We've spent years making plastic parts and small geared drives for other people's appliances. I'd like a product of our own that keeps our toolroom and lines busy: a household robot vacuum cleaner that also wet-mops, finds its own way round and drives back to its station. It's for people with pets, hard floors and a few rugs. Plan on 50,000 a year and a factory cost of about $140 without the station. How you make it, and what we buy in, is up to you.

It has to get under furniture, so 110 mm high at most, under 400 mm across (not counting bristles) and under 4.5 kg empty. It should cross 18 mm door sills, travel at 0.25 m/s or better, and keep anything wet clear of a 5 mm rug. Suction is 5,000 Pa. It carries about a third of a litre of dust and the same of water. We've settled on a 14.4 V battery and 50 W rated power, and I want 75 minutes at that power. Owners must be able to clear hair and change the mop cloths without tools. It has to pass IEC 60335-2-2, and any laser must be class 1.

The station is already designed, and it charges, empties and refills the robot from behind. Its two sprung contacts supply 20 V and sit 91 mm apart, 55.5 mm above the floor. Its suction mouth is on the centre line, 56 mm wide and from 18 to 36 mm up. The water nozzle is 21 mm left of centre, looking forward, and 32 mm up.

## Design

## What the house and the dock settle

Loaded, the robot weighs 3.7 × 9.81 + 7 = 43 N. The worst wheel load is half of that on one wheel against an 18 mm sill. With a 68 mm wheel this takes 21.7 N × √(34² − 16²) mm = 0.65 N·m.

Seventy-five minutes at 50 W is 62.5 Wh. Four cells in series, even at 3.5 Ah, hold 50 Wh. Eight 18650 cells, 4S2P at 5.2 Ah, hold 75 Wh.

The station fixes the rear wall: charging plates 15° either side of centre at 176 mm radius, with the emptying port and filling valve below.

## Sharing out a 350 mm disc

| Choice | Taken | Loses, and why |
|---|---|---|
| Finding the way | Lidar turret, 98 mm high | A camera saves 18 mm that the height limit doesn't need, and sees badly under beds |
| Mopping | Two round 121 mm cloths turning at 180 rpm: 1.1 m/s at the rim | A dragged cloth rubs only at travel speed, 0.3 m/s |
| Mop drive | Flat motor lying down, with a worm | The 32 mm motor stood upright from the 16 mm floor, then lifted 7, reaches 55 mm; the tank's shelf is at 43 |
| Mop lift | One screw for both discs | A lift for each disc needs a second motor, which the cost aim rules out |
| Brush head | Floating | A fixed roller leaves hollows and jams on rugs |

The drive axle lies 8 mm behind the shell's centre, so the robot turns nearly in its own circle. The roller unit fits between wheel wells 212 mm apart. Battery and caster are ahead of it; mops and blower are behind. The dust box drops into the deck, with the tank on its left.

## Getting the nose onto an 18 mm sill

The bumper's underside rises to 20.6 mm at the nose. Two acetal runners slope from 3 mm above the floor to 19 mm and lift the robot. The bumper and its strips must stay above that slope: where the strips end, the ramp is 10.5 mm high and they are at 11.3. Once the runners are on the sill, the caster has only 3 mm left to climb.

Each wheel hangs on a 64.3 mm arm that drops 28°, or 30 mm. The motor sits on the pivot, so its leads move only about 6 mm. The spring pushes with roughly 6 N at the tyre (an estimate to be tested), less than the wheel should carry, so the arms should rest on their upper stops. Each wheel's load is to be weighed with the mops pressing.

## A roller that rides on its own weight

The head pivots 62 mm ahead of the roller and swings from −1.4° to +3.7°: 1.5 mm down, 4 mm up. Skids limit the blades' bite to about 0.7 mm. A thin EPDM bellows joins the moving head to the fixed cradle; a stiff joint would hold the head off the floor.

Air passes through an 80 × 9 mm throat, the box, the filter and a 41 × 10 mm outlet to the blower. A silicone flap in the box's floor opens when the station sucks.

## Wet discs that leave the rug alone

The whole mop unit rises 7 mm on an M4 screw. The thread's 0.7 mm pitch gives about 3.6° of lead, so it holds without power. Each disc floats from 1 mm down to 2.5 mm up under a spring that presses with about 3 N. When lifted, the disc hangs 1 mm low, so the cloth clears by 6 mm.

## What each drive must give

Friction is taken as 1 for wet cloth and rubber.

| Axis | Needs | Gets |
|---|---|---|
| Wheel | 0.65 N·m on a sill | 4.7 mN·m × 53 × 0.8 = 0.2 rated; 0.8 peak |
| Roller | 2 N × 19 mm = 0.04 N·m | 13 mN·m × 4.4 × 0.9 = 0.05 |
| Side brush | 0.3 N × 77 mm = 0.023 N·m | 1.5 mN·m × 37 × 0.75 = 0.04 |
| Mop disc | 3 N × 42 mm = 0.13 N·m | 6.3 mN·m × 48 × 0.5 = 0.15 |
| Mop lift | 6 N to press both discs | 20 N |

The wheel's centre stands 11.2 mm from its inner bush. The 5 mm axle sees 21.7 × 11.2 / 12.3 = 20 MPa in bending. Peak torque puts 800 / 19.1 = 42 MPa of shear on its 4.6 mm gear seat, which counts as 42 × √3 = 73 MPa; mild steel yields at over 200 MPa. At the mop's peak of 0.48 N·m the worm thrusts with 0.48 / 0.0168 = 29 N on a flanged bush. Steady mopping gives 8 N: over 33 mm² at 2 m/s that is 0.5 MPa·m/s, where sintered bronze bears about 1.8.

## Pieces, materials and processes

At 50,000 a year tools pay back, so most pieces are moulded with draft, thin walls and cored posts.

| Pieces | Material | Process |
|---|---|---|
| Chassis, bottom cover | PC-ABS V0, because the cells lie between them | Injection moulding |
| Shell, deck, lid, bumper, ducts, tank | ABS | Injection moulding; lid painted |
| Wheel arms, mop carrier, caster fork | PA6, for pressed rings and pins | Injection moulding |
| Wheel gears | PA6 and acetal in turn, so unlike plastics mesh | Injection moulding |
| Worm wheels | PA6 | Moulded blank, hobbed at 4.65° |
| Dust box, its latch and clips | PC: clear, and springy enough for 1.2 mm leaves | Injection moulding |
| Tyres, bumper band, roller sleeve | TPE | Injection moulding |
| Flat seals, pads, cloths | Foam, silicone, felt | Die cutting |
| Axles; worms; mop stems | Steel; brass; stainless 430 | Cold heading; turning; sawing |
| Charging plates | Phosphor bronze, nickel plated | Stamping |

Deck and chassis are large mouldings of different plastics and won't shrink alike. The deck's eight screws therefore pass through 2.5 × 3.3 mm slots that point at the robot's middle. They allow size to vary and still centre the deck.

Motors, blower, pump, pack, sensors, ball bearings, belts and torque hinges are bought. Only the fan is brushless; brushed motors serve the cost aim elsewhere.

## Leads and hoses

The main board lies over the battery, with keyed sockets. Except between the speaker and the switches, no plug fits a socket with a different supply. The speaker must get a three-pin GH socket, which nothing else uses, before release. Power crosses to the turning lidar by coils and data by light, so no sliding contacts wear. Hoses run from tank to pump, then through a tee to a nozzle above each disc.

## Building it and opening it again

Wheel modules, roller unit, brush drive and mop unit are built aside and fitted to the chassis. Cradle, blower, tank, board and lidar follow, then rear shell and deck, then the bumper. The battery then goes in from below, followed by the bottom cover, roller, side brush, mop discs and dust box. For repair, with the mop discs off, six screws free the bumper and eight more the top.

Owners lift out the dust box, unlatch the roller guard, pull the mop discs off their magnets and peel off the cloths. The side brush pulls off its spindle.

## Verdicts

| Target | Verdict |
|---|---|
| Under 400 mm across | Met: 358 mm, bumper band to tail skid |
| 110 mm high | Met: 98 mm |
| 4.5 kg | Met by estimate: 3.7 kg; to be weighed |
| 18 mm sill | Missed by the sum, and to be tested: the runners meet its edge and peak torque suffices, but the underside, 10 mm up, must slide over it, and a wheel starting from rest needs a grip of 30/16 = 1.9 where rubber gives 1, so it relies on tread lugs and momentum. The tyres need deeper lugs that hook the edge, their depth to be found by test, at some cost in noise. The model that follows has none of the changes that this table still asks for, and each holds up its release |
| 0.25 m/s | Met: 85 rpm × π × 68 mm = 0.30 m/s |
| Wet parts clear 5 mm | Met on the level: 6 mm. To be tested at a rug's edge, where the robot tilts and its rear dips by about 4 mm. That leaves 2 mm over bare floor. On a rug lying behind, the tail roller, 4.25 mm up, holds the cloths 6 − 4.25 = 1.75 mm clear. If a rug's corner that misses this roller gets wet, the lift needs over 3 mm more, so the floor, tank, dust box and deck above the discs must rise too, for which the height limit leaves 12 mm |
| 5,000 Pa | To be tested with the mops stopped: this is the blower's rating, before duct losses. The blower must be rated higher by the measured loss, and will draw more. Missed by the sum while the mops turn: 0.63 × 5,000 = 3,150 Pa, also before duct losses, if the other motors run at full load |
| Water, a third of a litre | Short by 0.03 L by the sum, and to be tested: 0.34 L to the rim. Under the deck's sunk floor the level sensor would sit about 9 mm below the rim, and the station might stop filling 9 mm × 110 cm² = 0.1 L sooner. A notch in that floor lets the sensor's middle stand 3.2 mm below the rim, which leaves 0.34 − 3.2 mm × 110 cm² = 0.305 L. Does "about a third" allow that? If not, the tank's rim, overflow pipe, sensor and deck must rise 3 mm, which adds 0.033 L. The price is less warning: the overflow pipe's mouth is only 2 mm higher and 165 mm further back, so on a floor that falls 0.7° to the rear, water may enter it first. The valve below opens at 0.05 bar, or 510 mm of water, and should hold the pipe's 40 mm off the left cloth; to be tested |
| Dust, a third of a litre | Missed: the box holds about 0.37 L, but only about 0.27 L before the filter |
| 14.4 V, 50 W | Voltage met. Power to be tested: the main motors' ratings add up to 28 + 10 + 2 + 12 + 12 = 64 W, so they can't all run at full load. The controller must therefore slow the blower while the mops turn, to 14 W or less if the rest run at full load. Half the power leaves a fan 0.5^(2/3) = 0.63 of its pressure, or about 3,150 Pa. With the mops stopped the sum is still 64 − 12 = 52 W, and more with a stronger blower, so whether 5,000 Pa fits within 50 W must be measured at the wheels' real load |
| 75 minutes | Met on paper at 50 W: 75 Wh gives 90 from a new pack; to be tested down to its cut-off voltage |
| Hair and cloths without tools | Met by the sum, and to be tested: roller, cloths and side brush come off by hand. With a screwed hub, hair wound under the side brush would need a screwdriver, so the hub snaps over two nylon tongues 1.4 mm thick. Each bends 0.3 mm, which takes about 7.5 N and strains it by 2%. With friction of 0.3 to 0.5 the hub lets go at roughly 16 to 24 N. Whether that holds against rug fringes is to be tested |
| Station | Met in position: plates 91 mm apart at 55.5 mm, port and valve in line. Its 20 V exceeds a full pack's 4 × 4.2 = 16.8 V. Sealing and emptying to be tested, as is finding the way round and back by lidar and infrared receivers, whose software isn't in the model |
| IEC 60335-2-2, class 1 laser | To be tested; the ranging module is bought as class 1 |
| $140 | Not costed, and to be worked out from quotes before release; brushed motors, one mop lift, moulded gears and die-cut seals serve it |

The dust volume is the price of putting the filter inside the box, where it lifts out with the dirt. Since the station empties the box, would 0.27 L do? If not, the box, deck and turret must rise 5 mm before release, to 103 mm in all: over the box's 15.2 × 8.2 cm that adds 0.06 L. The model still lacks this rise.

design.py (build123d, millimetres) builds the pieces and their assembly, and ends with product, the parts list, where each made piece names the folder of its shop programs. Its other words: bodies: what moves as one, the first standing still; joins: how the copies of a body hold; joints: a tree, each at 0 in the pose drawn; stops: copies that meet at the end of a range; couples: gears, screws, belts and cables; rolls: how it runs on the floor; springs: their two ends; cables: drawn only; order: each copy with the way it comes from, and how far; show: about six seconds of the product at work; along: threaded on before the wire is fixed; bends: pressed aside as the other moves; limbs: a latch, tab or flap that bends as part of its piece; carries: the load of its use; yearly: how many are made in a year; spec: the ratings, loads, sizes and flows of such a product; drives: what moves each axis. Part 1 of 5:

FILE: design.py
"""Robot vacuum cleaner with lidar, one roller, one side brush and two spinning mop discs on a lifting unit.

x is the robot's right, y is forward, and the origin lies on the floor under the centre of the rear shell.
"""
import math

from build123d import *


# ---- Mouldings and screws
DRAFT, LEAST_DRAFT, GRIP = 0.7, 0.55, 2.4
WALL, THIN = 2.2, 1.8
PILOT, CLEAR, BOSS = 2.3, 3.2, 6.5  # for 2.9 tapping screws
SMALL_PILOT, SMALL_CLEAR, SMALL_BOSS, SMALL_SINK = 1.7, 2.5, 5, 4.6  # for 2.2 tapping screws
KNURL, GLUE = 0.09, 0.1  # how far a hole is under a knurled pin, and over a glued part
PRESS, RUN = 0.08, 0.15  # how far it is under a ring or pin that shoulders shut in, and over a gear's pin
EAR_Z, EAR_T, EAR_D = 21.2, 1.5, 5.4  # the screw ears of small units stand on bosses of this height
FAR = 250

# ---- Body
BODY_R, SKIRT_Z, RIM_Z, DECK_Z, TOP_Z = 175, 13.5, 78, 75, 80
SHELL_WALL, SHELL_END_Y = 3.2, -17
UNDER_Z, FLOOR_Z = 13.8, 16  # chassis floor
CHASSIS_R, CHASSIS_Y, CHASSIS_REAR_R = 169, -5, 171.3
BOTTOM_Z = 10  # floor clearance
DECK_R, DECK_FRONT_R, DECK_STEP_Y = 160, 152, -10
LEDGE_UNDER_Z, LEDGE_Z, RECESS_Z = 70, 72, 70
REAR_SCREW_R, REAR_SCREW_ANGLES = 165, (-17, -62, -118, -163)  # under the trim
FRONT_SCREW_R, FRONT_SCREW_ANGLES = 164.3, (35, 69, 111, 145)  # under the bumper
TRIM_PEG_ANGLES, PEG_D = (-9, -40, -75, -105, -140, -171), 3
TRIM_FIXED_PEG = 2  # this peg locates the trim; the others sit in slots that point at it
SLOT_PLAY = 0.4  # each way along a slot, for the unlike shrinkage of two large mouldings
DECK_POST_D, DECK_POST_LUG = 7.5, 4.3
DECK_SCREW_Z, DECK_BOSS_Z = 64.9, 74.4  # the top comes off as one, by eight screws from below
BOTTOM_SCREWS = [(s * x, y) for s in (1, -1) for x, y in ((55, 70), (62, 126), (92, 80))]
PANEL_R, PANEL_Y, PANEL_LIP_Y, PANEL_EDGE_Y = 166, 2, 62, 70.3
PANEL_SCREWS, PANEL_FOOT_Z = ((122, 76), (47, 134), (-47, 134), (-122, 76)), 73.5

REAR_WALLS = ((-165, -116, 66), (-116, -105.5, 31), (-74.5, -22, 31))  # from and to which angle, how high
RIB = 1.6
RIBS = [((s * x0, y0), (s * x1, y1), top) for s in (1, -1) for x0, y0, x1, y1, top in (  # ends and height
    (31, 41, 37, 69, 46), (37, 69, 37, 77, 46), (62, 131, 59, 148, 36), (134.6, 89, 134.6, 75, 33), (39, -141, 77.5, -145.7, 30))]
RIBS += [((-31, 41), (31, 41), 42), ((31, 41), (66, 41), 42), ((66, 41), (66, 78), 42), ((-70, 80), (-92, 80), 23),
         ((77.5, -145.7), (113, -106), 24), ((113, -106), (113, -80), 24), ((113, -80), (148.5, -80), 24), ((-70, -129), (-77.5, -145.7), 30)]

# ---- Openings of the rear shell
GRILLE_ANGLE, GRILLE_Z, GRILLE_L, GRILLE_H, GRILLE_DEPTH = -38, 43, 92, 32, 1.2
GRILLE_PITCH, GRILLE_ROW, GRILLE_ROWS = 6.6, 2.75, (10, 11, 12, 11, 12, 11, 10)
WINDOW_W, WINDOW_H, WINDOW_Z, REBATE_R = 50, 27, 55.5, 173.2
INLAY_R = REBATE_R + GLUE
BEZEL_W, CONTACT_ANGLES = 36, (-75, -105)
CONTACT_W, CONTACT_H, CONTACT_T, CONTACT_BEND, CONTACT_LEG, CONTACT_R = 27, 20, 0.38, 1.2, 9, 176
CONTACT_HOLE = 2.2  # from the end of a leg
PORT_W, PORT_Z, PORT_Y = 60, 38, -149.5
SKID_W, SKID_Y, SKID_TOP_Z, SKID_LOW_Z = 64, -146, 17.5, 6.3
TAIL_Y, TAIL_Z, TAIL_D, TAIL_W, TAIL_PIN, TAIL_PIN_L = -168.5, 9, 9.5, 7, 3, 24

# ---- Bumper
BUMPER_Y, BUMPER_TRAVEL, BUMPER_END_Y, TROUGH_END_Y = 4, 4, -4, 75
BAND_R, BAND_Y, BAND_ANGLE, BAND_Z, BAND_H = 184, -3, 16, 15, 16
EYE_ANGLE, EYE_Z, EYE_W, EYE_H = 12.5, 46, 21, 28  # the wall sensor's opening
STRIP_SCREW_R, STRIP_SCREW_ANGLES = 169.5, (42, 52, 62, 118, 128, 138)
GUIDE_X, GUIDE_Y, GUIDE_D = 66, 141.5, 4  # a push on a flank swings the bumper about one peg, and moves the other side's finger 2.7
BUFFER_X, BUFFER_Z, BUFFER_SEAT_Y, BUFFER_L, BUFFER_FREE, BUFFER_D, BUFFER_WIRE = 28.5, 25, 143, 29, 35, 6, 0.45
FINGER_X, FINGER_Y, FINGER_Z, BUMP_SWITCH = 72, 138, 19.5, (82, 130.3)
# An 18 sill passes under the bumper's raised nose; two runners lift the robot onto it, carry the nose and end its travel
NOSE_Y, NOSE_Z, STRIP_FRONT_Y = (163, 172), 20.6, 159.5
RUNNER_X, RUNNER_T, RUNNER_TOP_Z, RUNNER_SCREWS_Y = 23, 2.6, 27, (134, 153.5)
RUNNER = ((130, UNDER_Z), (130.1, 8), (139, 3), (147, 3), (173.5, 19), (173.48, 20), (170, 20), (169.92, RUNNER_TOP_Z), (162.85, RUNNER_TOP_Z), (162.7, UNDER_Z))

# ---- Lid
LID_R, LID_EDGE_Y, LID_UNDER_Z, LINER_R, LINER_Z = 166, 66.5, 78.3, 152, 76.8
HINGE_Y, HINGE_Z, HINGE_X, HINGE_W, HINGE_PIN, HINGE_BARREL = 77, 70, 64.5, 11, 3, 6
NECK_R, NECK_T, NECK_BACK, NECK_ANGLE = 22.5, 5, 2, 258
LID_OPEN, LID_RANGE, LID_REST_ANGLES = 56, 90, (-18, -70, -110, -162)
LEAF_SPAN, LEAF_Y, LEAF_T = 21, 87, 1.5  # the torque hinges' screw leaves

# ---- Top fittings
BUTTONS, BUTTON_D = ((-27, 135), (0, 139), (27, 135)), 15
KEY_BOARD, KEY_BOARD_T, KEY_SCREWS = (-34, 34, 128, 145), 1.2, ((-13.5, 133), (13.5, 133))
KEY_TOP_Z, KEY_TRAVEL, KEY_PLAY, KEY_SOCKET = 75.5, 0.5, 0.3, (0, 139.5)
RESET, RESET_D = (85.5, 51), 7
PLATE_W, PLATE_Y, PLUGS, PLUG_D = 143, 0.6, ((-50, 13.5), (23, 13.5)), 16
LIDAR_Y, GUARD_R, GUARD_TOP_Z, GUARD_GAP, RING_R = 60, 36, 98, (85, 92), 48.5
GUARD_SCREW_R, CAP_D, CAP_T = 42.8, 68, 0.46

# ---- Lidar but for its lens
LIDAR_Z, LIDAR_MOTOR_Y, LIDAR_FACING = 60, 17, -55
LIDAR_POSTS = [(s * x, y) for s in (1, -1) for x, y in ((31, 41), (37, 69))]
HEAD_R, HEAD_FLOOR_Z, HEAD_TOP_Z, LENS_Z, HEAD_SCREW_R = 30, 68, 95, 88.5, 24.5
CORD_D, CORD_Z, CORD_PULLEY_R = 1.5, 65.6, 8.3
ENCODER_R, ENCODER_TEETH = 22.7, 15
OPTICS_SCREWS = ((-10, 10), (-10, -10))

# ---- Dust box and tank
WELL_X, WELL_REAR_Y, WELL_FRONT_Y, BOX_LEFT_X = 102, -90.5, -1.5, -54
SCOOP_X, SCOOP_W, SCOOP_Y, SCOOP_Z = 23, 40, -102, 64
BOX_RIM_Z, BOX_FRONT_Z, BOX_SHELF_Z, BOX_LOW_Z = 73, 53.2, 45.3, 28.6
BOX_REAR_Y, BOX_DEEP_Y, BOX_WALL = -87.4, (-61, -26), 3.1
BOX_HINGE, BOX_PIN, BOX_PIN_L, BOX_EAR, BOX_OPEN = (-22.5, 72.8), 2, 10, 3.5, 97  # the box opens like a clamshell, on two pins along x
SEAM_Y, SEAM_Z, SEAM_SLOPE, BOX_LIFT = -25.2, 68.8, 15.4, 48  # its rim falls toward the rear, under the filter and the outlet
CLIP_W, CLIP_ROOT_Z, CLIP_CATCH_Z = 20, 48.3, 62  # the release clip, in the finger scoop
SPRING_LEG, BARB = 1.2, 0.8  # of the box's latch and clips: each lets go at 5 to 8 N and under 1 % strain
COVER = (-37, 73.5, -88, -26)  # the filter cover
COVER_HINGE, COVER_ARMS_Y, COVER_ARM_W, COVER_OPEN = (-44.5, 74.3), (-79, -33), 5, 104
COVER_CLIP_Y, COVER_CLIP_X, COVER_CLIP_Z = -57, 77, 58.5
FILTER, FILTER_Z, FILTER_T = (-30.3, 66.7, -82, -42), 56.5, 7
LATCH_X, LATCH_W, LATCH_CATCH_Z, THUMB_R = 22.5, 26, 70.4, 32
ARROW_X, ARROW_Y, ARROW_R = 47.5, -10, 3.5  # to each side of the latch
THROAT, OUTLET_X, OUTLET_Z, OUTLET_END_Y = (-30, 50, -17, -8), (-43, -2), (60.6, 70.8), -66
FLAP_Y, FLAP_PEGS = -44, ((-8, 7), (8, 7))
GASKET_T, GASKET_GAP = 3, 2.1  # soft polyurethane foam, 4 kPa at this 30 % squeeze
CRADLE_RIM_Z, CRADLE_SCREWS, CRADLE_PLAY = 67.8, ((-31, -38), (50, -38), (92, -38)), 0.4
BELLOWS_TOP_Z = BOX_FRONT_Z - GASKET_GAP - THIN
BELLOWS_NECK, BELLOWS_BELLY, BELLOWS_CREST, BELLOWS_WALL = 1.25, 7.8, 1.2, 0.8  # inside sizes, from the throat's edge
BELLOWS_AHEAD = 2.2  # the belly lies forward of the necks, clear of the cradle's wall
TANK_R, TANK_WALL, TANK_SHELF_Z, TANK_FRONT_Z, TANK_LOW_Z, TANK_RIM_Z = 157, 1.5, 43, 49, 17, 70.7  # 0.34 litres
TANK_SCREWS, TANK_FOOT_Z = ((-98, -20), (-70, -129)), 35
TANK_X, TANK_OUT, TANK_IN, VENT = -56.5, (-62, -36, 22), (-47, -142, 64), (-90, 55)
OVERFLOW, OVERFLOW_Z, LEVEL_SENSOR = (-55, -137.5), 69.5, (-75, 28, 67.5)  # what the level sensor misses runs off onto the left mop
PUMP, PUMP_EAR, TEE, NOZZLE = (130, -61), (138, -74.5), (71, -129), (46, -126)

# ---- Air path
BLOWER_Y, BLOWER_R, BLOWER_Z, BLOWER_TOP_Z, BLOWER_EYE = -129, 33, 42, 58.5, 28
BLOWER_SCREWS = ((39, -141), (-39, -141))
BLOWER_MOUTH, EXHAUST_X, EXHAUST_R = (-117, -97, 45.6, 58), 38, 170.8
DUCT_W, DUCT_FRONT_Y, DUCT_Z = 35, -29, 26
DUCT_SCREWS, SKID_SCREWS = ((21.5, -50), (-21.5, -50)), ((37, -155), (-37, -155))
FILL_VALVE, FILL_MOUTH = (-21, -163), (-166, 32)  # the station's nozzle enters its cone as the robot backs in

# ---- Wheel modules; an arm's own z runs outboard from its inner face
TRACK, WHEEL_D, WHEEL_W, RIM_D = 240, 68, 20, 58
GEAR_SEAT_D, AXLE_END_D = 4.6, 4  # the knurl for the gear passes through the inner bush
AXLE_Y, AXLE_Z, AXLE_D, ARM_X = -8, WHEEL_D / 2, 5, 131
WHEEL_STAGES = ((0.5, 12, 54), (0.8, 12, 45), (1, 12, 38))  # module, pinion, wheel
SHIFT = 0.3
ARM_SHAFTS = [-sum(m * (a + b) / 2 for m, a, b in WHEEL_STAGES[:k]) for k in range(4)]
PIVOT_Y, WHEEL_DROP = AXLE_Y - ARM_SHAFTS[3], 28
ARM_R, ARM_SPLIT, ARM_T, ARM_PIN, PIN_Z = 22.5, 11.7, 15.5, 2.5, 0.75
ARM_SCREWS = ((-22, 18.6), (-22, -18.6), (-87.5, 0))
SLEEVE_D, STUB_D, HORN_L, HORN_T = 31.4, 8, 30.4, 4
SPRING_X, SPRING_ARM, SPRING_L, SPRING_FREE, SPRING_D, SPRING_WIRE = 138, 32, 86, 50, 6, 0.7  # the robot's weight holds each arm on its upper stop, also while the mops press
HOOD = ((106, -46), (149.3, -46), (149.3, 66), (139.5, 76.2), (106, 76.2))
HOOD_SCREWS, DROP_SWITCH = ((152.8, -28), (152.8, 2), (121, 79.7)), (122, 35.8)
HOOD_ROOF_Z = AXLE_Z + ARM_R
MOTOR_SCREW_R, MOTOR_NOSE, MOTOR_SHAFT = 8, 10, 2.3  # 360 and 385 frames

# ---- Caster
CASTER_Y, CASTER_TRAIL, CASTER_D, CASTER_W, CASTER_R = 141, 6, 21, 12, 18.3
CASTER_RIM_Z, CASTER_SEAT_Z, CASTER_TOP_Z, STEM_D, CASTER_PIN = 13, 27, 42, 4, 2.5

# ---- Roller
ROLLER_Y, ROLLER_D, ROLLER_X, CORE_D, BLADES, BLADE_TWIST = 6, 38, (-75.5, 83.5), 18, 4, 90
ROLLER_Z = ROLLER_D / 2
HOUSING_X, HOUSING_Y, HOUSING_LOW_Z, HOUSING_TOP_Z = (-80, 102), (-20, 28), 4, 41
FLANGE_Z = UNDER_Z - 2
SWING_X, SWING_Y, SWING_D, SWING_RANGE = 80, 68, 5, (-1.4, 3.7)
SWING_ARM_Z = UNDER_Z + 0.7
GUARD_SKIDS, GUARD_FRONT_Z, LIP_L, LIP_T = (-78, 92), 7, 148, 0.8
GUARD_NOSE, GUARD_NOTCH_Y = (49.3, BOTTOM_Z + 0.8), 50  # the skids' ramps begin above the bottom cover's underside, in notches of it
GUARD_HOOKS, GUARD_LATCHES, GUARD_LATCH_W = (-40, 48), (-54, 62), 14  # it hooks in at the rear, and two finger latches hold its front
ROLLER_MOTOR = (-40.5, 13)  # in the belt case's own frame
BELT_PITCH, BELT_TEETH, BELT_T, BELT_W, BELT_Z = 2, (10, 44), 0.8, 6, 4
BELT_CASE_SCREWS, BELT_COVER_SCREWS, BELT_SPLIT = ((22, 18), (-25.5, 2)), ((-14, 22.5), (-29, -7.5)), 11.5
SQUARE, SLEEVE_BORE, BRISTLE_ANGLES = 5, 17, (45, 225)

# ---- Side brush
BRUSH, BRUSH_REACH, BRUSH_ANGLE, BRUSH_ARM = (100, 111), 77, 31, 42
TUFT_D, TUFT_Z = 2.4, 6.8
SNAP_X, SNAP_W, SNAP_T, SNAP_Z = 2.5, 4.8, 1.4, 5.1  # the spindle's two tongues: their edges drive the hub, and their barbs hold it
BRUSH_STAGE = (0.5, 12, 40)  # three like stages
BRUSH_SCREWS = ((104, 85.5), (120.5, 104.5), (74.5, 104.5))
BRUSH_CASE_Z, BRUSH_MOTOR_R = 32, 8.5  # 370 frame

# ---- Mop unit
MOP_X, MOP_Y, MOP_D, PAD_T, DISC_T, MOP_LIFT = 61, -97, 112, 3, 2, 7
PAD_D = 2 * MOP_X - 1  # the cloths all but touch
WORM_M, WORM_D, WORM_L, WORM_TEETH, WORM_FACE, WORM_Z, WORM_PLAY = 0.7, 8.6, 12, 48, 5, 26, 0.08
WORM_Y = MOP_Y + (WORM_D + WORM_M * WORM_TEETH) / 2
WORM_OFFSET, MOP_SPLIT_Z, MOP_TOP_Z = 14.5, 31.9, 35.5
MOP_MOTOR_X, WORM_BUSH_X = MOP_X + WORM_OFFSET, MOP_X - WORM_L / 2 - 0.1
MOP_SCREWS = ((97, -90.4), (44.3, -69), (55.2, -118.5), (78, -111.4))
MOP_POST, MOP_POST_D, MOP_REST_Z = (88.5, -99.5), 6, 18.5
MOP_PRESS = 1
MOP_FLOAT, STEM_TOP_Z, MOP_CAP_Z = (-1, 2.5), 23, 32.5  # each disc floats on a spring that presses it down with 3 N
MAGNET_D, MAGNET_H, MOP_SPRING_D, MOP_SPRING_WIRE, MOP_SPRING_FREE = 8, 2, 7, 0.45, 13
MOP_HEX = 6.35
LIFT, LIFT_NUT_Z, LIFT_NUT_L, LIFT_PITCH = (-35, -102.3), 43.2, 4, 0.7  # M4 screw
LIFT_MOTOR_SIZE, LIFT_EARS = (10, 12, 24), [(LIFT[0], LIFT[1] + s * 9.9) for s in (1, -1)]  # N20 frame, under a screwed strap
LIFT_GUIDE, LIFT_SLEEVE_Z = (-23.6, -98.6), (25.5, 46)  # a pin close to the screw guides the unit; the posts only stop it

# ---- Battery, boards and sensors
BAY, BAY_TOP_Z, CELL_D = (-68.5, 68.5, 79, 119), 52, 18.6  # 18650 cells, 2 x 2 x 2
BOARD = ((-86, 90), (-40, 90), (-36, 99), (36, 99), (40, 90), (86, 90), (86, 126), (46, 149), (-46, 149), (-86, 126))
BOARD_Z, BOARD_T, BOARD_CORNER = 57, 1.6, 1
SOCKET_H, SOCKET_PITCH = {"EH": 6, "GH": 4.2, "PH": 6, "XH": 7, "ZH": 4.5}, {"EH": 2.5, "GH": 1.25, "PH": 2, "XH": 2.5, "ZH": 1.5}  # upright JST headers
SOCKETS = {  # series, pins, middle, turn
    "battery": ("XH", 5, (-52, 103), 0), "dock": ("XH", 2, (-64.5, 104), 90), "lift motor": ("GH", 2, (-73, 103.5), 90), "roller motor": ("PH", 2, (-73, 112.5), 90),
    "brush motor": ("PH", 2, (73, 104.5), 90), "pump": ("EH", 2, (74, 112.5), 90), "blower": ("PH", 4, (64.5, 106.5), 90),
    "wall sensor": ("ZH", 3, (64.5, 117), 90), "lift sensor": ("ZH", 3, (57, 104), 90), "reset": ("ZH", 2, (50, 103), 90), "lidar motor": ("EH", 2, (42, 103.5), 90),
    "lidar": ("GH", 4, (57, 113), 90), "carpet sensor": ("ZH", 3, (50, 111), 90), "keys": ("ZH", 5, (31, 115), 0),
    "speaker": ("ZH", 2, (-64.5, 112), 90), "rear receiver": ("ZH", 4, (-64.5, 120.5), 90), "front receiver": ("ZH", 4, (-45, 140), 0),
    "level sensor": ("ZH", 3, (-56, 109.5), 0)}
for hand, s in (("right", 1), ("left", -1)):
    SOCKETS.update({f"{hand} wheel": ("PH", 6, (s * 81.5, 100), 90), f"{hand} mop": ("PH", 2, (s * 81.5, 112), 90), f"{hand} drop switch": ("ZH", 2, (s * 81.5, 120), 90),
                    f"{hand} side cliff": ("ZH", 3, (s * 73, 121), 90), f"{hand} bumper switch": ("ZH", 2, (s * 68.5, 130), 90), f"{hand} front cliff": ("ZH", 3, (s * 56, 135), 0)})
BOARD_SCREWS = ((72.8, 96), (-72.8, 96), (42, 123.3), (-42, 123.3))
CLIFFS = ((42, 154, 75), (-42, 154, 105), (156, 20, 90), (-156, 20, 90))  # x, y, turn; the front pair looks down 19 ahead of the caster
CLIFF_L, CLIFF_W, CLIFF_EAR = 16, 10, 11.2
SPEAKER, SPEAKER_D, CARPET, CARPET_D = (-102, 103), 26, (0, 60), 14
LIFT_SENSOR, BATTERY_LEAD, WALL_SENSOR_EAR = (28, -102), (-44, 84), (160.1, 12.6)
LIFT_SENSOR_EAR, SOCKET_EARS, SOCKET_EAR_Z = (28, -108), (-10.2, 10.2), 58.3
PACK = (79.3, 117.2, BAY_TOP_Z - GASKET_GAP)  # rear, front and top: foam pads fill the rest of the bay
ANTENNA, ANTENNA_SIZE, WIFI_PLUG = (0, 154, 62), (25, 9, 0.3), (6, 142.5)
SWITCH_L, SWITCH_W, SWITCH_T, SWITCH_HOLES = 12.8, 6.5, 5.8, 6.5


# ======== Sketches and features
SUB, CUT_TO = Mode.SUBTRACT, Mode.INTERSECT
SIDES = (1, -1)


def polar(r, angle, x=0, y=0):
    return x + r * math.cos(math.radians(angle)), y + r * math.sin(math.radians(angle))


def disc(d, x=0, y=0):
    return Face(Wire.make_circle(d / 2, Plane(origin=(x, y, 0))))


def outline(points, r=0):
    """A polygon with corners of radius r."""
    points = list(points)
    if sum(a[0] * b[1] - b[0] * a[1] for a, b in zip(points, points[1:] + points[:1])) < 0:
        points.reverse()
    face = Face(Wire.make_polygon([(*p, 0) for p in points]))
    return face.fillet_2d(r, face.vertices()) if r else face


def rect(x0, x1, y0, y1, r=0):
    return outline(((x0, y0), (x1, y0), (x1, y1), (x0, y1)), r)


def oblong(w, h, x=0, y=0, r=0):
    return rect(x - w / 2, x + w / 2, y - h / 2, y + h / 2, r)


def hexagon(flats, x=0, y=0):
    return outline(polar(flats / math.sqrt(3), a, x, y) for a in range(0, 360, 60))


def wrap(*circles):
    """The outline of a belt round circles (x, y, r), which are listed anticlockwise."""
    pairs = list(zip(circles, circles[1:] + circles[:1]))
    out = [math.degrees(math.atan2(b[1] - a[1], b[0] - a[0]) - math.acos((a[2] - b[2]) / math.dist(a[:2], b[:2]))) for a, b in pairs]
    edges = []
    for k, (a, b) in enumerate(pairs):
        span = (out[k] - out[k - 1]) % 360
        edges.append(Edge.make_three_point_arc(*(polar(a[2], out[k - 1] + span * f, *a[:2]) for f in (0, 0.5, 1))))
        edges.append(Edge.make_line(polar(a[2], out[k], *a[:2]), polar(b[2], out[k], *b[:2])))
    return Face(Wire(edges))


def long_hole(d, point, toward=(0, 0)):
    """A round hole drawn out to a slot that points at a fixed place."""
    angle = math.degrees(math.atan2(toward[1] - point[1], toward[0] - point[0]))
    return wrap(*[(*polar(s * SLOT_PLAY, angle, *point), d / 2) for s in SIDES])


def grown(box, by):
    return box[0] - by, box[1] + by, box[2] - by, box[3] + by


def inset(sketch, by):
    return Face(sketch.face().outer_wire().offset_2d(-by, Kind.INTERSECTION))


def behind(y):
    return rect(-FAR, FAR, -FAR, y)


def ahead(y):
    return rect(-FAR, FAR, y, FAR)


def flipped(points, side):
    return [(side * p[0], *p[1:]) for p in points]


def prisms(sketch, z0, z1, draft=0, on=Plane.XY):
    """The sketch raised from z0 to z1 of a plane. It has its size at z0 and narrows by the draft."""
    solids = []
    for face in [f for s in (sketch if isinstance(sketch, (list, tuple)) else [sketch]) for f in s.faces()]:
        solid = Solid.extrude(face.moved(Location((0, 0, z0))), (0, 0, z1 - z0))
        if draft:
            flanks = [f for f in solid.faces() if abs(f.normal_at().Z) < 0.01]
            solid = solid.draft(flanks, Plane((0, 0, z0), z_dir=(0, 0, z1 - z0)), draft)
        solids.append(solid.moved(on.location))
    return solids


def pad(sketch, z0, z1, draft=None, on=Plane.XY, mode=Mode.ADD):
    """Extrudes a sketch; walls over 3 high get the usual draft."""
    add(prisms(sketch, z0, z1, (DRAFT if abs(z1 - z0) > 3 else 0) if draft is None else draft, on), mode=mode)


def pocket(sketch, z0, z1, draft=None, on=Plane.XY):
    pad(sketch, z0, z1, draft, on, SUB)


def holes(points, d, z0, z1, on=Plane.XY):
    pocket([disc(d, *p) for p in points], z0, z1, 0, on)


def pilots(points, d, mouth, floor, on=Plane.XY):
    """Drafted holes for tapping screws; d is their size 4 below the mouth."""
    pocket([disc(d + 0.08, *p) for p in points], mouth, floor, 0.6, on)


def bosses(points, d, z0, z1, on=Plane.XY):
    pad([disc(d, *p) for p in points], z0, z1, None, on)


def posts(points, z0, z1, d=7, pilot=PILOT, under=UNDER_Z, walls=()):
    """Screw posts of diameter d at the top, cored from below; walls: the direction in which each one joins a wall."""
    depth, lug = 4 * pilot, disc(d) + rect(0, 4.3, -d / 2, d / 2)
    pad([Pos(*p) * Rot(0, 0, a) * lug for p, a in zip(points, walls)] or [disc(d, *p) for p in points], z1, z0, -DRAFT)
    pilots(points, pilot, z1, z1 - depth)
    pocket([disc(d - 3, *p) for p in points], z1 - depth - 1.5, under - 0.1, -DRAFT)


def screw_wells(points, z0, z1, walls, lug=0):
    """Hollow posts, in which a small screw goes up from below; their slots point at the robot's middle, and so keep the deck centred."""
    r = DECK_POST_D / 2
    post = wrap((-SLOT_PLAY, 0, r), (0, 0, r))
    if lug:
        post += rect(0, lug, -r, r)
    pad([Pos(*p) * Rot(0, 0, a) * post for p, a in zip(points, walls)], z1, z0, -DRAFT)
    pocket([long_hole(SMALL_SINK, p) for p in points], DECK_SCREW_Z, UNDER_Z - 0.1, -DRAFT)
    pocket([long_hole(SMALL_CLEAR, p) for p in points], DECK_SCREW_Z, z1, 0)


def fin(profile, x, t, parting):
    """A rib of a (y, z) profile, drafted up and down from the parting."""
    plan, ends = oblong(t, 2 * FAR, x, 0), (max(z for _, z in profile) + 1, min(z for _, z in profile) - 1)
    add([prisms(outline(profile), x - t, x + t, 0, Plane.YZ)[0] & prisms(plan, parting, end, DRAFT)[0] for end in ends])


def slot(y, z, d, end):
    """The outline of a round seat whose open side flares toward the level 'end'."""
    flare = d / 2 + 0.015 * abs(end - z)
    arc = Edge.make_three_point_arc((y - d / 2, z), (y, z - math.copysign(d / 2, end - z)), (y + d / 2, z))
    return Face(Wire([arc, *Wire.make_polygon([(y + d / 2, z), (y + flare, end), (y - flare, end), (y - d / 2, z)], close=False).edges()]))


def keyhole(y, z, d, end):
    """A seat into which a pin snaps past two lips."""
    way = math.copysign(1, end - z)
    side = [(d / 2 - 0.15, z), (d / 2 - 0.15, z + way * 0.35 * d), (d / 2 + 0.1, end)]
    return disc(d + 0.02, y, z) + outline([(y + a, b) for a, b in side] + [(y - a, b) for a, b in side[::-1]])


def spun(profile, x=0, y=0, angles=(0, 360)):
    """A profile of (radius, z) points revolved about an upright axis."""
    solid = Solid.revolve(Plane.XZ * outline(profile), angles[1] - angles[0], Axis.Z)
    return solid.moved(Location((x, y, 0), (0, 0, angles[0])))


def seat(d, mouth, floor, x=0, y=0):
    """A bore that grips: straight at its floor, with a drafted lead-in before."""
    grip = floor + math.copysign(GRIP, mouth - floor)
    add(spun([(0, floor), (d / 2, floor), (d / 2, grip), (d / 2 + 0.05 * abs(mouth - grip), mouth), (0, mouth)], x, y), mode=SUB)


def spigot(d, root, tip, x=0, y=0):
    """A journal for a bearing: straight at its root, and drafted toward the tip."""
    grip = root + math.copysign(GRIP, tip - root)
    add(spun([(0, root), (d / 2, root), (d / 2, grip), (d / 2 - 0.02 * abs(tip - grip), tip), (0, tip)], x, y))


def facing(angle, y=0):
    """An upright plane whose z runs outward at that angle, and whose y is the height."""
    return Plane((0, y, 0), x_dir=(*polar(1, angle + 90), 0), z_dir=(*polar(1, angle), 0))


def wall_r(z):
    return BODY_R - (z - SKIRT_Z) * math.tan(math.radians(0.6))


def teeth(m, count, shift=0, play=0.08):
    """An involute spur gear of 20 degrees, with a tooth on +x; play is taken off each tooth's thickness."""
    angle = math.radians(20)
    pitch = m * count / 2
    base, tip, root = pitch * math.cos(angle), pitch + m * (1 + shift), pitch - m * (1.25 - shift)

    def half(r):
        roll = math.acos(min(base / r, 1))
        return math.degrees((math.pi / 2 + 2 * shift * math.tan(angle) - play / m) / count + math.tan(angle) - angle - math.tan(roll) + roll)

    flank = (root, (max(base, root) + tip) / 2, tip)
    edges, step = [], 360 / count
    for k in range(count):
        rise, fall = ([polar(r, k * step + s * half(r)) for r in flank] for s in (-1, 1))
        if base > root + 0.1:
            feet = [polar(base, k * step + s * half(base)) for s in (-1, 1)]
            edges += [Edge.make_line(rise[0], feet[0]), Edge.make_three_point_arc(feet[0], *rise[1:]), Edge.make_line(rise[2], fall[2])]
            edges += [Edge.make_three_point_arc(*fall[:0:-1], feet[1]), Edge.make_line(feet[1], fall[0])]
        else:
            edges += [Edge.make_three_point_arc(*rise), Edge.make_line(rise[2], fall[2]), Edge.make_three_point_arc(*fall[::-1])]
        edges.append(Edge.make_line(fall[0], polar(root, (k + 1) * step - half(root))))
    return Face(Wire(edges))


def meshed(turn, driver, driven, toward):
    """The angle at which a gear meshes with one that stands at 'turn' and sees it in the direction 'toward'."""
    return toward + 180 + 180 / driven - (turn - toward) * driver / driven


def box_plan(play):
    return grown((BOX_LEFT_X, WELL_X, WELL_REAR_Y, WELL_FRONT_Y), -play)


def chassis_front():
    return disc(2 * CHASSIS_R, 0, CHASSIS_Y)


REAR_SCREWS = [polar(REAR_SCREW_R, a) for a in REAR_SCREW_ANGLES]
FRONT_SCREWS = [polar(FRONT_SCREW_R, a, 0, CHASSIS_Y) for a in FRONT_SCREW_ANGLES]
TRIM_PEGS = [polar(REAR_SCREW_R, a) for a in TRIM_PEG_ANGLES]
STRIP_SCREWS = [polar(STRIP_SCREW_R, a, 0, BUMPER_Y) for a in STRIP_SCREW_ANGLES]
GUARD_SCREWS = [polar(GUARD_SCREW_R, a, 0, LIDAR_Y) for a in range(45, 360, 90)]
HINGE_SCREWS = [(s * HINGE_X + t * LEAF_SPAN / 2, LEAF_Y) for s in SIDES for t in SIDES]
RUNNER_SCREWS = [(s * RUNNER_X, y) for s in SIDES for y in RUNNER_SCREWS_Y]
CLIFF_EARS = [polar(-CLIFF_EAR, turn, x, y) for x, y, turn in CLIFFS]
EYE_EAR = polar(WALL_SENSOR_EAR[1], EYE_ANGLE + 90, *polar(WALL_SENSOR_EAR[0], EYE_ANGLE, 0, BUMPER_Y))
EARS = [*CLIFF_EARS, PUMP_EAR, LIFT_SENSOR_EAR, *LIFT_EARS]
SOCKET_SCREWS = [(BATTERY_LEAD[0] + x, BATTERY_LEAD[1]) for x in SOCKET_EARS]
HEAD_SCREWS = [polar(HEAD_SCREW_R, a) for a in (60, 130, 230, 300)]


# ======== Skin
def window_seat(w, on, y=0, aside=0):
    """A rebated opening in the side wall for a window or bezel, which may stand some degrees aside."""
    cos, sin = polar(1, aside)
    x, span = sin * (REBATE_R - 0.6), lambda size: size * cos + 3 * abs(sin)
    pocket(oblong(span(w - 4), WINDOW_H - 4, x, WINDOW_Z, 2), 180, 155, 0, on)
    add(prisms(oblong(span(w + 0.3), WINDOW_H + 0.3, x, WINDOW_Z, 3.6), 180, 155, 0, on)[0] - prisms(disc(2 * REBATE_R, 0, y), 0, TOP_Z)[0], mode=SUB)


def shell_reach():
    """The part of the circle that the rear shell takes; its ends lean for draft."""
    return prisms(behind(SHELL_END_Y), SKIRT_Z, TOP_Z, 0.6)[0]


def make_rear_shell():
    top, inner = RIM_Z - 0.6, BODY_R - SHELL_WALL
    grille = facing(GRILLE_ANGLE)
    with BuildPart() as shell:
        add(spun([(inner, SKIRT_Z), (BODY_R, SKIRT_Z), (wall_r(74.5), 74.5), (inner + 0.3, top), (inner - 0.5, top), (inner - 0.6, LEDGE_UNDER_Z)]))
        add(shell_reach(), mode=CUT_TO)
        for angle in REAR_SCREW_ANGLES:  # tabs under the deck's ledge
            pad(Rot(0, 0, angle) * rect(REAR_SCREW_R - 5, inner, -6, 6, 1), LEDGE_UNDER_Z - WALL, LEDGE_UNDER_Z)
        holes(REAR_SCREWS, CLEAR, 60, TOP_Z)
        # exhaust grille in a shallow dish
        end, half = (GRILLE_L - GRILLE_H) / 2, GRILLE_H / 2
        dish = Solid.make_loft([(grille.offset(176 - depth) * wrap((-end, GRILLE_Z, half + 1 - 0.36 * depth), (end + 3.5 - 0.54 * depth, GRILLE_Z, half + 1 - 0.36 * depth))).outer_wire() for depth in (0, 14)], ruled=True)
        add(dish - spun([(0, 0), (wall_r(0) - GRILLE_DEPTH, 0), (wall_r(TOP_Z) - GRILLE_DEPTH, TOP_Z), (0, TOP_Z)]), mode=SUB)
        spots = []
        for row, count in enumerate(GRILLE_ROWS):
            level = row - len(GRILLE_ROWS) // 2
            for k in range(count):
                rim = abs(level) == 3 or k in (0, count - 1) and level != 0
                r = 1 if rim else 1.4 - 0.1 * abs(level)
                cos, sin = polar(1, GRILLE_ANGLE + math.degrees((k - (count - 1) / 2) * GRILLE_PITCH / BODY_R))
                spots.append(wrap(*[(sin * (BODY_R - 1.5), GRILLE_Z + level * GRILLE_ROW + s * 0.9 * r * (1 - cos), r * cos) for s in SIDES]))
        pocket(spots, 180, 90, 0, facing(0))  # round at the face, but pierced across the robot and not radially
        # docking window, charging plates and emptying port
        window_seat(WINDOW_W, facing(-90))
        for angle in CONTACT_ANGLES:
            window_seat(BEZEL_W, facing(-90), aside=angle + 90)
        pocket(rect(-PORT_W / 2 - 0.3, PORT_W / 2 + 0.3, -180, -160), SKIRT_Z, PORT_Z + 0.2)
        pocket(rect(-SKID_W / 2 - 0.4, SKID_W / 2 + 0.4, -180, -160), SKIRT_Z, SKID_TOP_Z + 0.3)
    return shell.part


def wall_inlay(w):
    """A plate that lies flush in a rebate at the rear of the side wall."""
    pad(oblong(w, WINDOW_H, 0, WINDOW_Z, 3.5), 165, 180, 0, facing(-90))
    add(spun([(INLAY_R, 0), (BODY_R - 0.3, 0), (BODY_R - 0.3, TOP_Z), (INLAY_R, TOP_Z)], angles=(-135, -45)), mode=CUT_TO)


def make_window():
    with BuildPart() as window:
        wall_inlay(WINDOW_W)
    return window.part


def make_bezel():
    with BuildPart() as bezel:
        wall_inlay(BEZEL_W)
        pad(oblong(CONTACT_W + 4, CONTACT_H + 2.6, 0, WINDOW_Z, 2), INLAY_R + 0.2, REBATE_R - 2.8, 0, facing(-90))
        # a bed that backs the plate against the station's springs, and slots for its legs
        pad(oblong(CONTACT_W - 0.4, CONTACT_H - 3.8, 0, WINDOW_Z), INLAY_R + 0.2, CONTACT_R - CONTACT_T, 0, facing(-90))
        pocket(oblong(CONTACT_W - 3.6, CONTACT_H - 7, 0, WINDOW_Z), 170, INLAY_R + 0.5, LEAST_DRAFT, facing(-90))
        pocket([oblong(CONTACT_W + 0.3, 1.8, 0, WINDOW_Z + s * (CONTACT_H / 2 - 0.8)) for s in SIDES], BODY_R, 170, LEAST_DRAFT, facing(-90))
    return bezel.part


def make_charging_plate():
    """A channel whose face lies on z = 0 and whose legs rise into the bezel."""
    out = CONTACT_BEND + CONTACT_T
    with BuildPart() as plate:
        with BuildSketch(Plane.YZ):
            RectangleRounded(CONTACT_H, 4 * CONTACT_LEG, out, align=(Align.CENTER, Align.MIN))
            with Locations((0, CONTACT_T)):
                RectangleRounded(CONTACT_H - 2 * CONTACT_T, 4 * CONTACT_LEG, CONTACT_BEND, align=(Align.CENTER, Align.MIN), mode=SUB)
            Rectangle(2 * CONTACT_H, 2 * CONTACT_LEG, mode=CUT_TO)
        extrude(amount=CONTACT_W / 2, both=True)
        holes([(0, CONTACT_LEG - CONTACT_HOLE)], 2, -CONTACT_H, CONTACT_H, Plane.XZ)  # solder holes
    return plate.part


def make_tail_skid():
    half, under = SKID_W / 2, SKID_TOP_Z - 2
    plan = (rect(-half, half, -FAR, SKID_Y) & disc(2 * BODY_R + 3)).face()
    plan = plan.fillet_2d(4, plan.vertices().sort_by(Axis.Y)[:2])
    skirt = plan & outline([(17, SKID_Y + 1), (half + 1, SKID_Y - 9.5), (half + 1, -FAR), (-half - 1, -FAR), (-half - 1, SKID_Y - 9.5), (-17, SKID_Y + 1)])  # clears the lifted mops
    with BuildPart() as skid:
        pad(plan, SKID_TOP_Z, under)
        pad(skirt, under, SKID_LOW_Z)
        pocket(inset(skirt, 2), SKID_LOW_Z, under)
        pad([rect(x - 0.8, x + 0.8, -math.sqrt((BODY_R + 2.2) ** 2 - x * x), SKID_Y - (1 if abs(x) < 17 else 3.6)) for x in (-22, -13, -4.7, 4.7, 13, 22)], SKID_TOP_Z, SKID_LOW_Z)
        pad([oblong(11, 12, x, y, 2) for x, y in SKID_SCREWS], FLOOR_Z, SKID_TOP_Z)  # ears
        holes(SKID_SCREWS, CLEAR, 0, 20)
        pocket(oblong(TAIL_W, 9, 0, TAIL_Y), 20, 10, 0)
        pocket(keyhole(TAIL_Y, TAIL_Z, TAIL_PIN, SKID_LOW_Z), -8, 8, 0, Plane.YZ)  # the axle lies free of stress, between the next two ribs
    return skid.part


def make_tail_roller():
    with BuildPart() as roller:
        half = TAIL_W / 2
        add(spun([(1.6, -half), (TAIL_D / 2 - 0.6, -half), (TAIL_D / 2, -1), (TAIL_D / 2, 1), (TAIL_D / 2 - 0.6, half), (1.6, half)]))
    return roller.part


def turret_recess():
    hinges = [rect(*sorted((s * (HINGE_X - 15), s * (HINGE_X + 15))), 71, LEAF_Y + 5) for s in SIDES]
    necks = [oblong(HINGE_W + 4, 30, s * HINGE_X, 66) for s in SIDES]
    return rect(-PLATE_W / 2 - 0.5, PLATE_W / 2 + 0.5, PLATE_Y - 0.3, 71.5) + disc(2 * RING_R - 4.4, 0, LIDAR_Y) + hinges + necks


def well():
    return prisms(rect(-WELL_X, WELL_X, WELL_REAR_Y, WELL_FRONT_Y, 1.5), DECK_Z, 60, LEAST_DRAFT)

def make_deck():
    under, sunk = DECK_Z - WALL, RECESS_Z - 2
    top = lambda by: (disc(2 * (DECK_R - by)) & behind(DECK_STEP_Y - by)) + disc(2 * (DECK_FRONT_R - by))
    scoop = lambda by: oblong(SCOOP_W + 2 * by, 40, SCOOP_X, SCOOP_Y + 20 - by, 11 + by) & behind(WELL_REAR_Y + (1 if by == 0 else 0))
    with BuildPart() as deck:
        pad(chassis_front() & disc(2 * CHASSIS_R - 1), LEDGE_UNDER_Z, LEDGE_Z)
        pad(top(0), LEDGE_Z, DECK_Z)
        pocket(top(WALL), LEDGE_UNDER_Z, under)
        # sunk floors for the turret, the hinges and the button board
        pad(rect(-PLATE_W / 2 - 2.7, PLATE_W / 2 + 2.7, WELL_FRONT_Y, 73.7) + [rect(s * HINGE_X - 17.2, s * HINGE_X + 17.2, 68.8, LEAF_Y + 7.2) for s in SIDES] + disc(2 * RING_R, 0, LIDAR_Y), under, sunk)
        pad(rect(*grown(KEY_BOARD, 3.5)), under, sunk)
        pocket([turret_recess(), rect(*grown(KEY_BOARD, 1))], DECK_Z, RECESS_Z)
        pocket(rect(LEVEL_SENSOR[0] - 0.6, LEVEL_SENSOR[0] + 3.4, LEVEL_SENSOR[1] - 10, LEVEL_SENSOR[1] + 10), sunk, under)  # the tank's level sensor stands up into this
        # skirt round the dust box, and the finger scoop behind it
        pad(rect(BOX_LEFT_X + 56, WELL_X + 2, WELL_REAR_Y - 2, WELL_FRONT_Y + 2), under, sunk)
        pad(scoop(2), under, SCOOP_Z - 2)
        pocket(scoop(0), DECK_Z, SCOOP_Z, 3)
        pocket(clip_room(), SCOOP_Z, SCOOP_Z - 2)
        add(well(), mode=SUB)
        pocket(oblong(LATCH_W + 3, 6, LATCH_X, WELL_FRONT_Y), DECK_Z, RECESS_Z + 2.4)
        pad(rect(LATCH_X - LATCH_W / 2 - 1.3, LATCH_X + LATCH_W / 2 + 1.3, PLATE_Y - 0.5, 2.7), RECESS_Z, RECESS_Z + 2.4)
        pocket(oblong(LATCH_W + 0.8, 3.6, LATCH_X, WELL_FRONT_Y), sunk, LATCH_CATCH_Z)  # the latch's catch
        # reset button in a shallow field
        bosses([RESET], RESET_D + 4, under, 66)
        pocket(oblong(19, 18, *RESET, 2), DECK_Z, DECK_Z - 0.8)
        holes([RESET], RESET_D, DECK_Z, 68)
        holes([RESET], 4, 68, 60)
        # bosses and openings
        bosses([*GUARD_SCREWS, *PLUGS, *HINGE_SCREWS], BOSS, sunk, SCOOP_Z - 2)
        bosses(KEY_SCREWS, SMALL_BOSS, sunk, 64.5)
        pilots([*GUARD_SCREWS, *PLUGS, *HINGE_SCREWS], PILOT, RECESS_Z, 60)
        pilots(KEY_SCREWS, SMALL_PILOT, RECESS_Z, 60)
        bosses(REAR_SCREWS + FRONT_SCREWS, SMALL_BOSS, LEDGE_Z, DECK_BOSS_Z)
        pilots(REAR_SCREWS + FRONT_SCREWS, SMALL_PILOT, LEDGE_UNDER_Z, DECK_BOSS_Z)
        fixed = TRIM_PEGS[TRIM_FIXED_PEG]
        pocket([disc(PEG_D, *p) if p == fixed else long_hole(PEG_D, p, fixed) for p in TRIM_PEGS], 60, DECK_Z, 0)
        bosses(PANEL_SCREWS, SMALL_BOSS + 3.8, under, PANEL_FOOT_Z - 1.6)
        holes(PANEL_SCREWS, SMALL_BOSS + 0.5, DECK_Z, PANEL_FOOT_Z)
        holes(PANEL_SCREWS, SMALL_CLEAR, 60, DECK_Z)
        # the lidar and its belt are reached from above, under the cover plate
        pocket(wrap((0, LIDAR_Y, HEAD_R + 5.8), (0, LIDAR_MOTOR_Y, 13.8)) + [disc(10.6, *p) for p in LIDAR_POSTS], 60, DECK_Z, 0)
        pocket([oblong(HINGE_W + 1.2, 30.5, s * HINGE_X, 66.75) for s in SIDES] + [oblong(14, 15.6, 0, 135.4)], 60, DECK_Z, 0)
        for s in SIDES:
            holes([(HINGE_Y, HINGE_Z)], HINGE_PIN, s * HINGE_X - 12.3, s * HINGE_X + 12.3, Plane.YZ)
    return deck.part


def make_rim_trim():
    r0, r1 = DECK_R + 0.2, BODY_R - SHELL_WALL - 0.8
    with BuildPart() as trim:
        add(spun([(r0, LEDGE_Z), (r0 + 1.5, LEDGE_Z), (r0 + 1.55, 74.4), (r1 - 2.6, 76.1), (r1 - 1.6, 76.1), (r1 - 1.5, LEDGE_Z), (r1, LEDGE_Z),
                  (r1 - 0.1, RIM_Z - 0.5), (r1 - 0.7, RIM_Z), (r1 - 1.8, RIM_Z - 0.1), (r0 + 5, 76.4), (r0 + 0.05, DECK_Z + 0.3)]))
        pad(behind(SHELL_END_Y - 0.6), LEDGE_Z, TOP_Z, mode=CUT_TO)
        pegs = [disc(PEG_D - GLUE, *p) for p in TRIM_PEGS]
        pad(pegs, LEDGE_Z, 76, -1)
        pad(pegs, LEDGE_Z, LEDGE_UNDER_Z)
    return trim.part


def make_front_panel():
    under, lip = TOP_Z - THIN, DECK_Z + 0.2
    cove = (67.2, 76.5)  # the lip under the lid's edge sweeps up to the top
    section = outline([(PANEL_LIP_Y, lip), (68, lip), (71.2, under), (FAR, under), (FAR, TOP_Z), (PANEL_EDGE_Y, TOP_Z), cove, (PANEL_LIP_Y, cove[1])])
    with BuildPart() as panel:
        pad(section.fillet_2d(5, section.vertices().sort_by_distance(cove)[:1]), -FAR, FAR, 0, Plane.YZ)
        pad(disc(2 * PANEL_R, 0, PANEL_Y), lip, TOP_Z, mode=CUT_TO)
        # ribs that bear on the deck, and bosses for screws from under it
        ribs = [disc(2 * r + 1.3) - disc(2 * r - 1.3) for r in (120, 150)]
        pad([rib & ahead(80) for rib in ribs], under, DECK_Z)
        bosses(PANEL_SCREWS, SMALL_BOSS, under, PANEL_FOOT_Z)
        pilots(PANEL_SCREWS, SMALL_PILOT, PANEL_FOOT_Z, under + 0.7)
        pocket(disc(2 * RING_R + 0.8, 0, LIDAR_Y), TOP_Z, 70)
        holes(BUTTONS, BUTTON_D + 0.4, 70, TOP_Z)
        pocket([disc(BUTTON_D + 4, *p) for p in BUTTONS], 70, under, 0)
    return panel.part


def make_button():
    with BuildPart() as button:
        r, under = BUTTON_D / 2, TOP_Z - THIN - KEY_PLAY
        add(spun([(0, KEY_TOP_Z), (1.2, KEY_TOP_Z), (1.3, under + 0.7), (r - 1.3, under + 0.7), (r - 1.25, under - 1.1), (r + 1.2, under - 1.1), (r + 1.2, under),
                  (r, under), (r - 0.05, TOP_Z - 0.1), (r - 0.5, TOP_Z + 0.2), (0, TOP_Z + 0.1)]))
    return button.part


def make_reset_cap():
    with BuildPart() as cap:
        Cylinder(RESET_D / 2 + 0.15, 4.5, align=(Align.CENTER, Align.CENTER, Align.MIN))
        fillet(cap.edges().sort_by(Axis.Z)[-1], 1)
    return cap.part


def make_cover_plate():
    half, under = PLATE_W / 2, DECK_Z - THIN
    plan = rect(-half, half, PLATE_Y, PANEL_LIP_Y - 0.3, 0.8)
    with BuildPart() as plate:
        pad(plan, DECK_Z, RECESS_Z)
        pocket(inset(plan, 1.5), RECESS_Z, under)
        bosses(PLUGS, PLUG_D + 3, under, under - 1)
        bosses(PLUGS, 9.5, under - 1, RECESS_Z)
        holes(PLUGS, PLUG_D, DECK_Z, DECK_Z - 1.1)
        holes(PLUGS, 6.2, DECK_Z, RECESS_Z + 1.5)
        holes(PLUGS, CLEAR, DECK_Z, RECESS_Z)
        notches = [rect(*sorted((s * (HINGE_X - 7), s * FAR)), 50.5, FAR) for s in SIDES]
        pocket([disc(2 * RING_R - 5, 0, LIDAR_Y), *notches, oblong(LATCH_W + 3, 6, LATCH_X, 0)], RECESS_Z, DECK_Z)
    return plate.part


def make_plug():
    with BuildPart() as plug:
        Cylinder(PLUG_D / 2 + 0.2, 1, align=(Align.CENTER, Align.CENTER, Align.MIN))
    return plug.part


def make_turret_guard():
    (low, high), r, top = GUARD_GAP, GUARD_R, GUARD_TOP_Z
    with BuildPart() as guard:
        add(spun([(r + 0.6, RECESS_Z), (r + 2.8, RECESS_Z), (r + 2.6, low - 1), (r + 1.8, low), (r + 0.4, low)]))
        add(spun([(r - 2, high), (r, high), (r - 0.1, top - 0.6), (r - 0.7, top), (CAP_D / 2 + 0.1, top), (CAP_D / 2 + 0.1, top - 0.5), (0, top - 0.5), (0, top - 2), (r - 2.1, top - 2)]))
        for angle in range(0, 360, 90):
            pad(outline([(r + 0.45, low - 0.5), (r + 2.1, low - 0.5), (r - 0.1, high + 0.5), (r - 2, high + 0.5), (r - 2, high)]), -1.3, 1.3, 0, facing(angle))
        web = outline([(r - 2.6, RECESS_Z), (r + 1.2, RECESS_Z), (r + 1.2, low - 0.5), (r - 1, high), (r - 1, top - 1.5), (r - 2.9, top - 1.5)])  # stiffens each post inward
        add([Rot(0, 0, a) * (prisms(web, -2, 2, 0, Plane.XZ)[0] & prisms(oblong(FAR, 2.6), top, RECESS_Z, LEAST_DRAFT)[0]) for a in range(0, 360, 90)])
        for angle in range(45, 360, 90):  # feet
            pad(Rot(0, 0, angle) * rect(r + 1, GUARD_SCREW_R + 3.3, -4, 4, 1.5), RECESS_Z, RECESS_Z + 2)
        holes([(x, y - LIDAR_Y) for x, y in GUARD_SCREWS], CLEAR, RECESS_Z, DECK_Z)
    return guard.part


def make_turret_cap():
    with BuildPart() as cap:
        Cylinder(CAP_D / 2, CAP_T, align=(Align.CENTER, Align.CENTER, Align.MIN))
    return cap.part


def make_turret_ring():
    r, inner = RING_R, GUARD_R + 3
    with BuildPart() as ring:
        add(spun([(r - 1.8, DECK_Z), (r, DECK_Z), (r - 0.03, 76.4), (r - 0.5, 76.9), (r - 0.55, 79), (inner + 0.1, 80.5), (inner, 78.7), (r - 1.9, 77)]))
        fillet([e for e in ring.edges().filter_by(GeomType.CIRCLE) if abs(e.radius - r + 0.55) < 0.01], 1.2)  # a bead above a step
    return ring.part


def lid_plan(r):
    return (disc(2 * r) & behind(LID_EDGE_Y)) - disc(2 * RING_R + 2, 0, LIDAR_Y)


def make_lid():
    with BuildPart() as lid:
        pad(lid_plan(LID_R) + disc(110, 0, -LID_R + 51.5), LID_UNDER_Z, TOP_Z, 10)  # with the lip that a finger lifts
    return lid.part


def make_lid_liner():
    with BuildPart() as liner:
        pad(lid_plan(LINER_R), LID_UNDER_Z, LINER_Z, 10)
        pad([Rot(0, 0, a) * rect(LINER_R - 1.5, LINER_R + 7.3, -0.8, 0.8, 0.6) for a in LID_REST_ANGLES], LID_UNDER_Z, DECK_Z, 3)  # ribs under the rim, on which the lid rests
        pocket([oblong(HINGE_W + 0.1, 7.1, s * HINGE_X, HINGE_Y - NECK_R + 2.5) for s in SIDES], 70, TOP_Z, 0)
    return liner.part


def make_hinge_arm():
    """A goose neck, drawn about its pin: x is forward and y up, with the lid shut."""
    liner = LINER_Z - HINGE_Z
    link = Rot(0, 0, NECK_ANGLE) * rect(0, NECK_R, -NECK_BACK, NECK_T - NECK_BACK)
    bow = (disc(2 * NECK_R) - disc(2 * (NECK_R - NECK_T))) & outline([(0, liner), (-FAR, liner), (-FAR, -FAR), polar(FAR, NECK_ANGLE), (0, 0)])
    foot = rect(-NECK_R - 1, -NECK_R + 6, liner - 1.5, LID_UNDER_Z - HINGE_Z)
    with BuildPart() as arm:
        pad((link & disc(2 * NECK_R)) + bow + foot + disc(HINGE_BARREL + 3), -HINGE_W / 2, HINGE_W / 2, LEAST_DRAFT)
        for s in SIDES:  # for the knurled barrel of the torque hinge
            pocket(disc(HINGE_BARREL + 0.02), s * HINGE_W / 2, 0, LEAST_DRAFT)
    return arm.part


def nose_cut():
    return prisms(outline([(NOSE_Y[0], 0), (FAR, 0), (FAR, NOSE_Z), (NOSE_Y[1], NOSE_Z), (NOSE_Y[0], SKIRT_Z)]), -FAR, FAR, 0, Plane.YZ)


def bumper_reach():
    return prisms(ahead(BUMPER_END_Y), SKIRT_Z, TOP_Z, 0.6)[0]


def make_bumper():
    inner = BODY_R - SHELL_WALL
    wall = [(inner, SKIRT_Z), (BODY_R, SKIRT_Z), (wall_r(75.3), 75.3), (inner, RIM_Z)]
    ledge, front = LEDGE_Z + 0.3, facing(90)
    with BuildPart() as bumper:
        add(spun(wall + [(160, RIM_Z), (160, 76.2), (inner - 0.65, 75.6)], 0, BUMPER_Y, (-20, 200)))
        # at the sides the top is a trough that the lid covers
        add(spun([(157, ledge), (inner + 0.5, ledge), (inner - 0.5, RIM_Z), (160, RIM_Z), (157, ledge + 2.1)], 0, BUMPER_Y, (-20, 200)) & prisms(behind(TROUGH_END_Y + 2), TOP_Z, ledge, DRAFT)[0])
        add(spun([(150, ledge + 2.1), (169.5, ledge + 2.1), (170, TOP_Z), (150, TOP_Z)], 0, BUMPER_Y, (-20, 200)) & prisms(rect(-FAR, FAR, BUMPER_END_Y + 3, TROUGH_END_Y), TOP_Z, ledge, 2)[0], mode=SUB)
        add(bumper_reach(), mode=CUT_TO)
        add(nose_cut(), mode=SUB)
        # wall sensor opening, and the front window
        pocket(oblong(EYE_W + 3, EYE_H + 3, 0, EYE_Z, 9), BODY_R + 0.3, inner - 1.5, 25, facing(EYE_ANGLE, BUMPER_Y))
        window_seat(WINDOW_W, facing(90, BUMPER_Y), BUMPER_Y)
        # screw bosses, spring seats and the fingers that press the switches
        lugs = [wrap((x, y, SMALL_BOSS / 2), (x, y + 5, SMALL_BOSS / 2 + 0.1)) & disc(2 * inner + 1, 0, BUMPER_Y) for x, y in STRIP_SCREWS]
        pad(lugs, SKIRT_Z, SKIRT_Z + 7.5, 0)
        pilots(STRIP_SCREWS, SMALL_PILOT, SKIRT_Z, SKIRT_Z + 6.5)
        seat = BUFFER_SEAT_Y + BUFFER_L
        for s in SIDES:
            pad(disc(BUFFER_D + 1.5, s * BUFFER_X, BUFFER_Z), seat + 2, seat, on=front)
            pad(disc(BUFFER_D - 1.6, s * BUFFER_X, BUFFER_Z), seat, seat - 4, 3, front)
            pad(disc(4.4, s * FINGER_X, FINGER_Z), 161.5, FINGER_Y, on=front)
            shoe = oblong(6, 2.4, s * (RUNNER_X - 1.5), RUNNER_TOP_Z + 1.25) + oblong(2.2, 8, s * (RUNNER_X - 0.5), RUNNER_TOP_Z + 5)  # it slides on the runner and carries the nose
            pad(shoe, seat + 3, RUNNER[-1][0] + BUMPER_TRAVEL + 0.5, LEAST_DRAFT, front)
    return bumper.part


def make_bumper_band():
    low, high = BAND_Z, BAND_Z + BAND_H
    with BuildPart() as band:
        ramp = [polar(BODY_R - 5, BAND_ANGLE, 0, BUMPER_Y), polar(BODY_R + 1.2, BAND_ANGLE, 0, BUMPER_Y), polar(BODY_R + 18, 38, 0, BUMPER_Y), (100, FAR)]
        pad(disc(2 * BAND_R, 0, BAND_Y) & outline(ramp + flipped(ramp[::-1], -1)), low, high, 1.5)
        add(spun([(0, low), (wall_r(low), low), (wall_r(high), high), (0, high)], 0, BUMPER_Y), mode=SUB)
        add(nose_cut(), mode=SUB)
    return band.part


def make_right_strip():
    under, screws = SKIRT_Z - WALL, [p for p in STRIP_SCREWS if p[0] > 0]
    sector = outline([(0, BUMPER_Y), *(polar(FAR, a, 0, BUMPER_Y) for a in (38, 66))]) & behind(STRIP_FRONT_Y)
    plan = ((disc(2 * BODY_R - 2.4, 0, BUMPER_Y) - disc(2 * STRIP_SCREW_R - 13, 0, BUMPER_Y)) & sector) + rect(GUIDE_X - 4, 82, GUIDE_Y - 4, 156.5, 3)
    with BuildPart() as strip:
        pad(plan, under, SKIRT_Z)
        pad(plan & rect(0, 94, 0, STRIP_FRONT_Y - 2), under, BOTTOM_Z)  # thicker along the arm, behind the line of the runners
        bosses([(GUIDE_X, GUIDE_Y)], GUIDE_D, SKIRT_Z, FLOOR_Z + 0.5)
        holes(screws, SMALL_SINK, BOTTOM_Z, under + 1)
        holes(screws, SMALL_CLEAR, under, SKIRT_Z)
    return strip.part


def make_left_strip():
    return mirror(make_right_strip(), Plane.YZ)
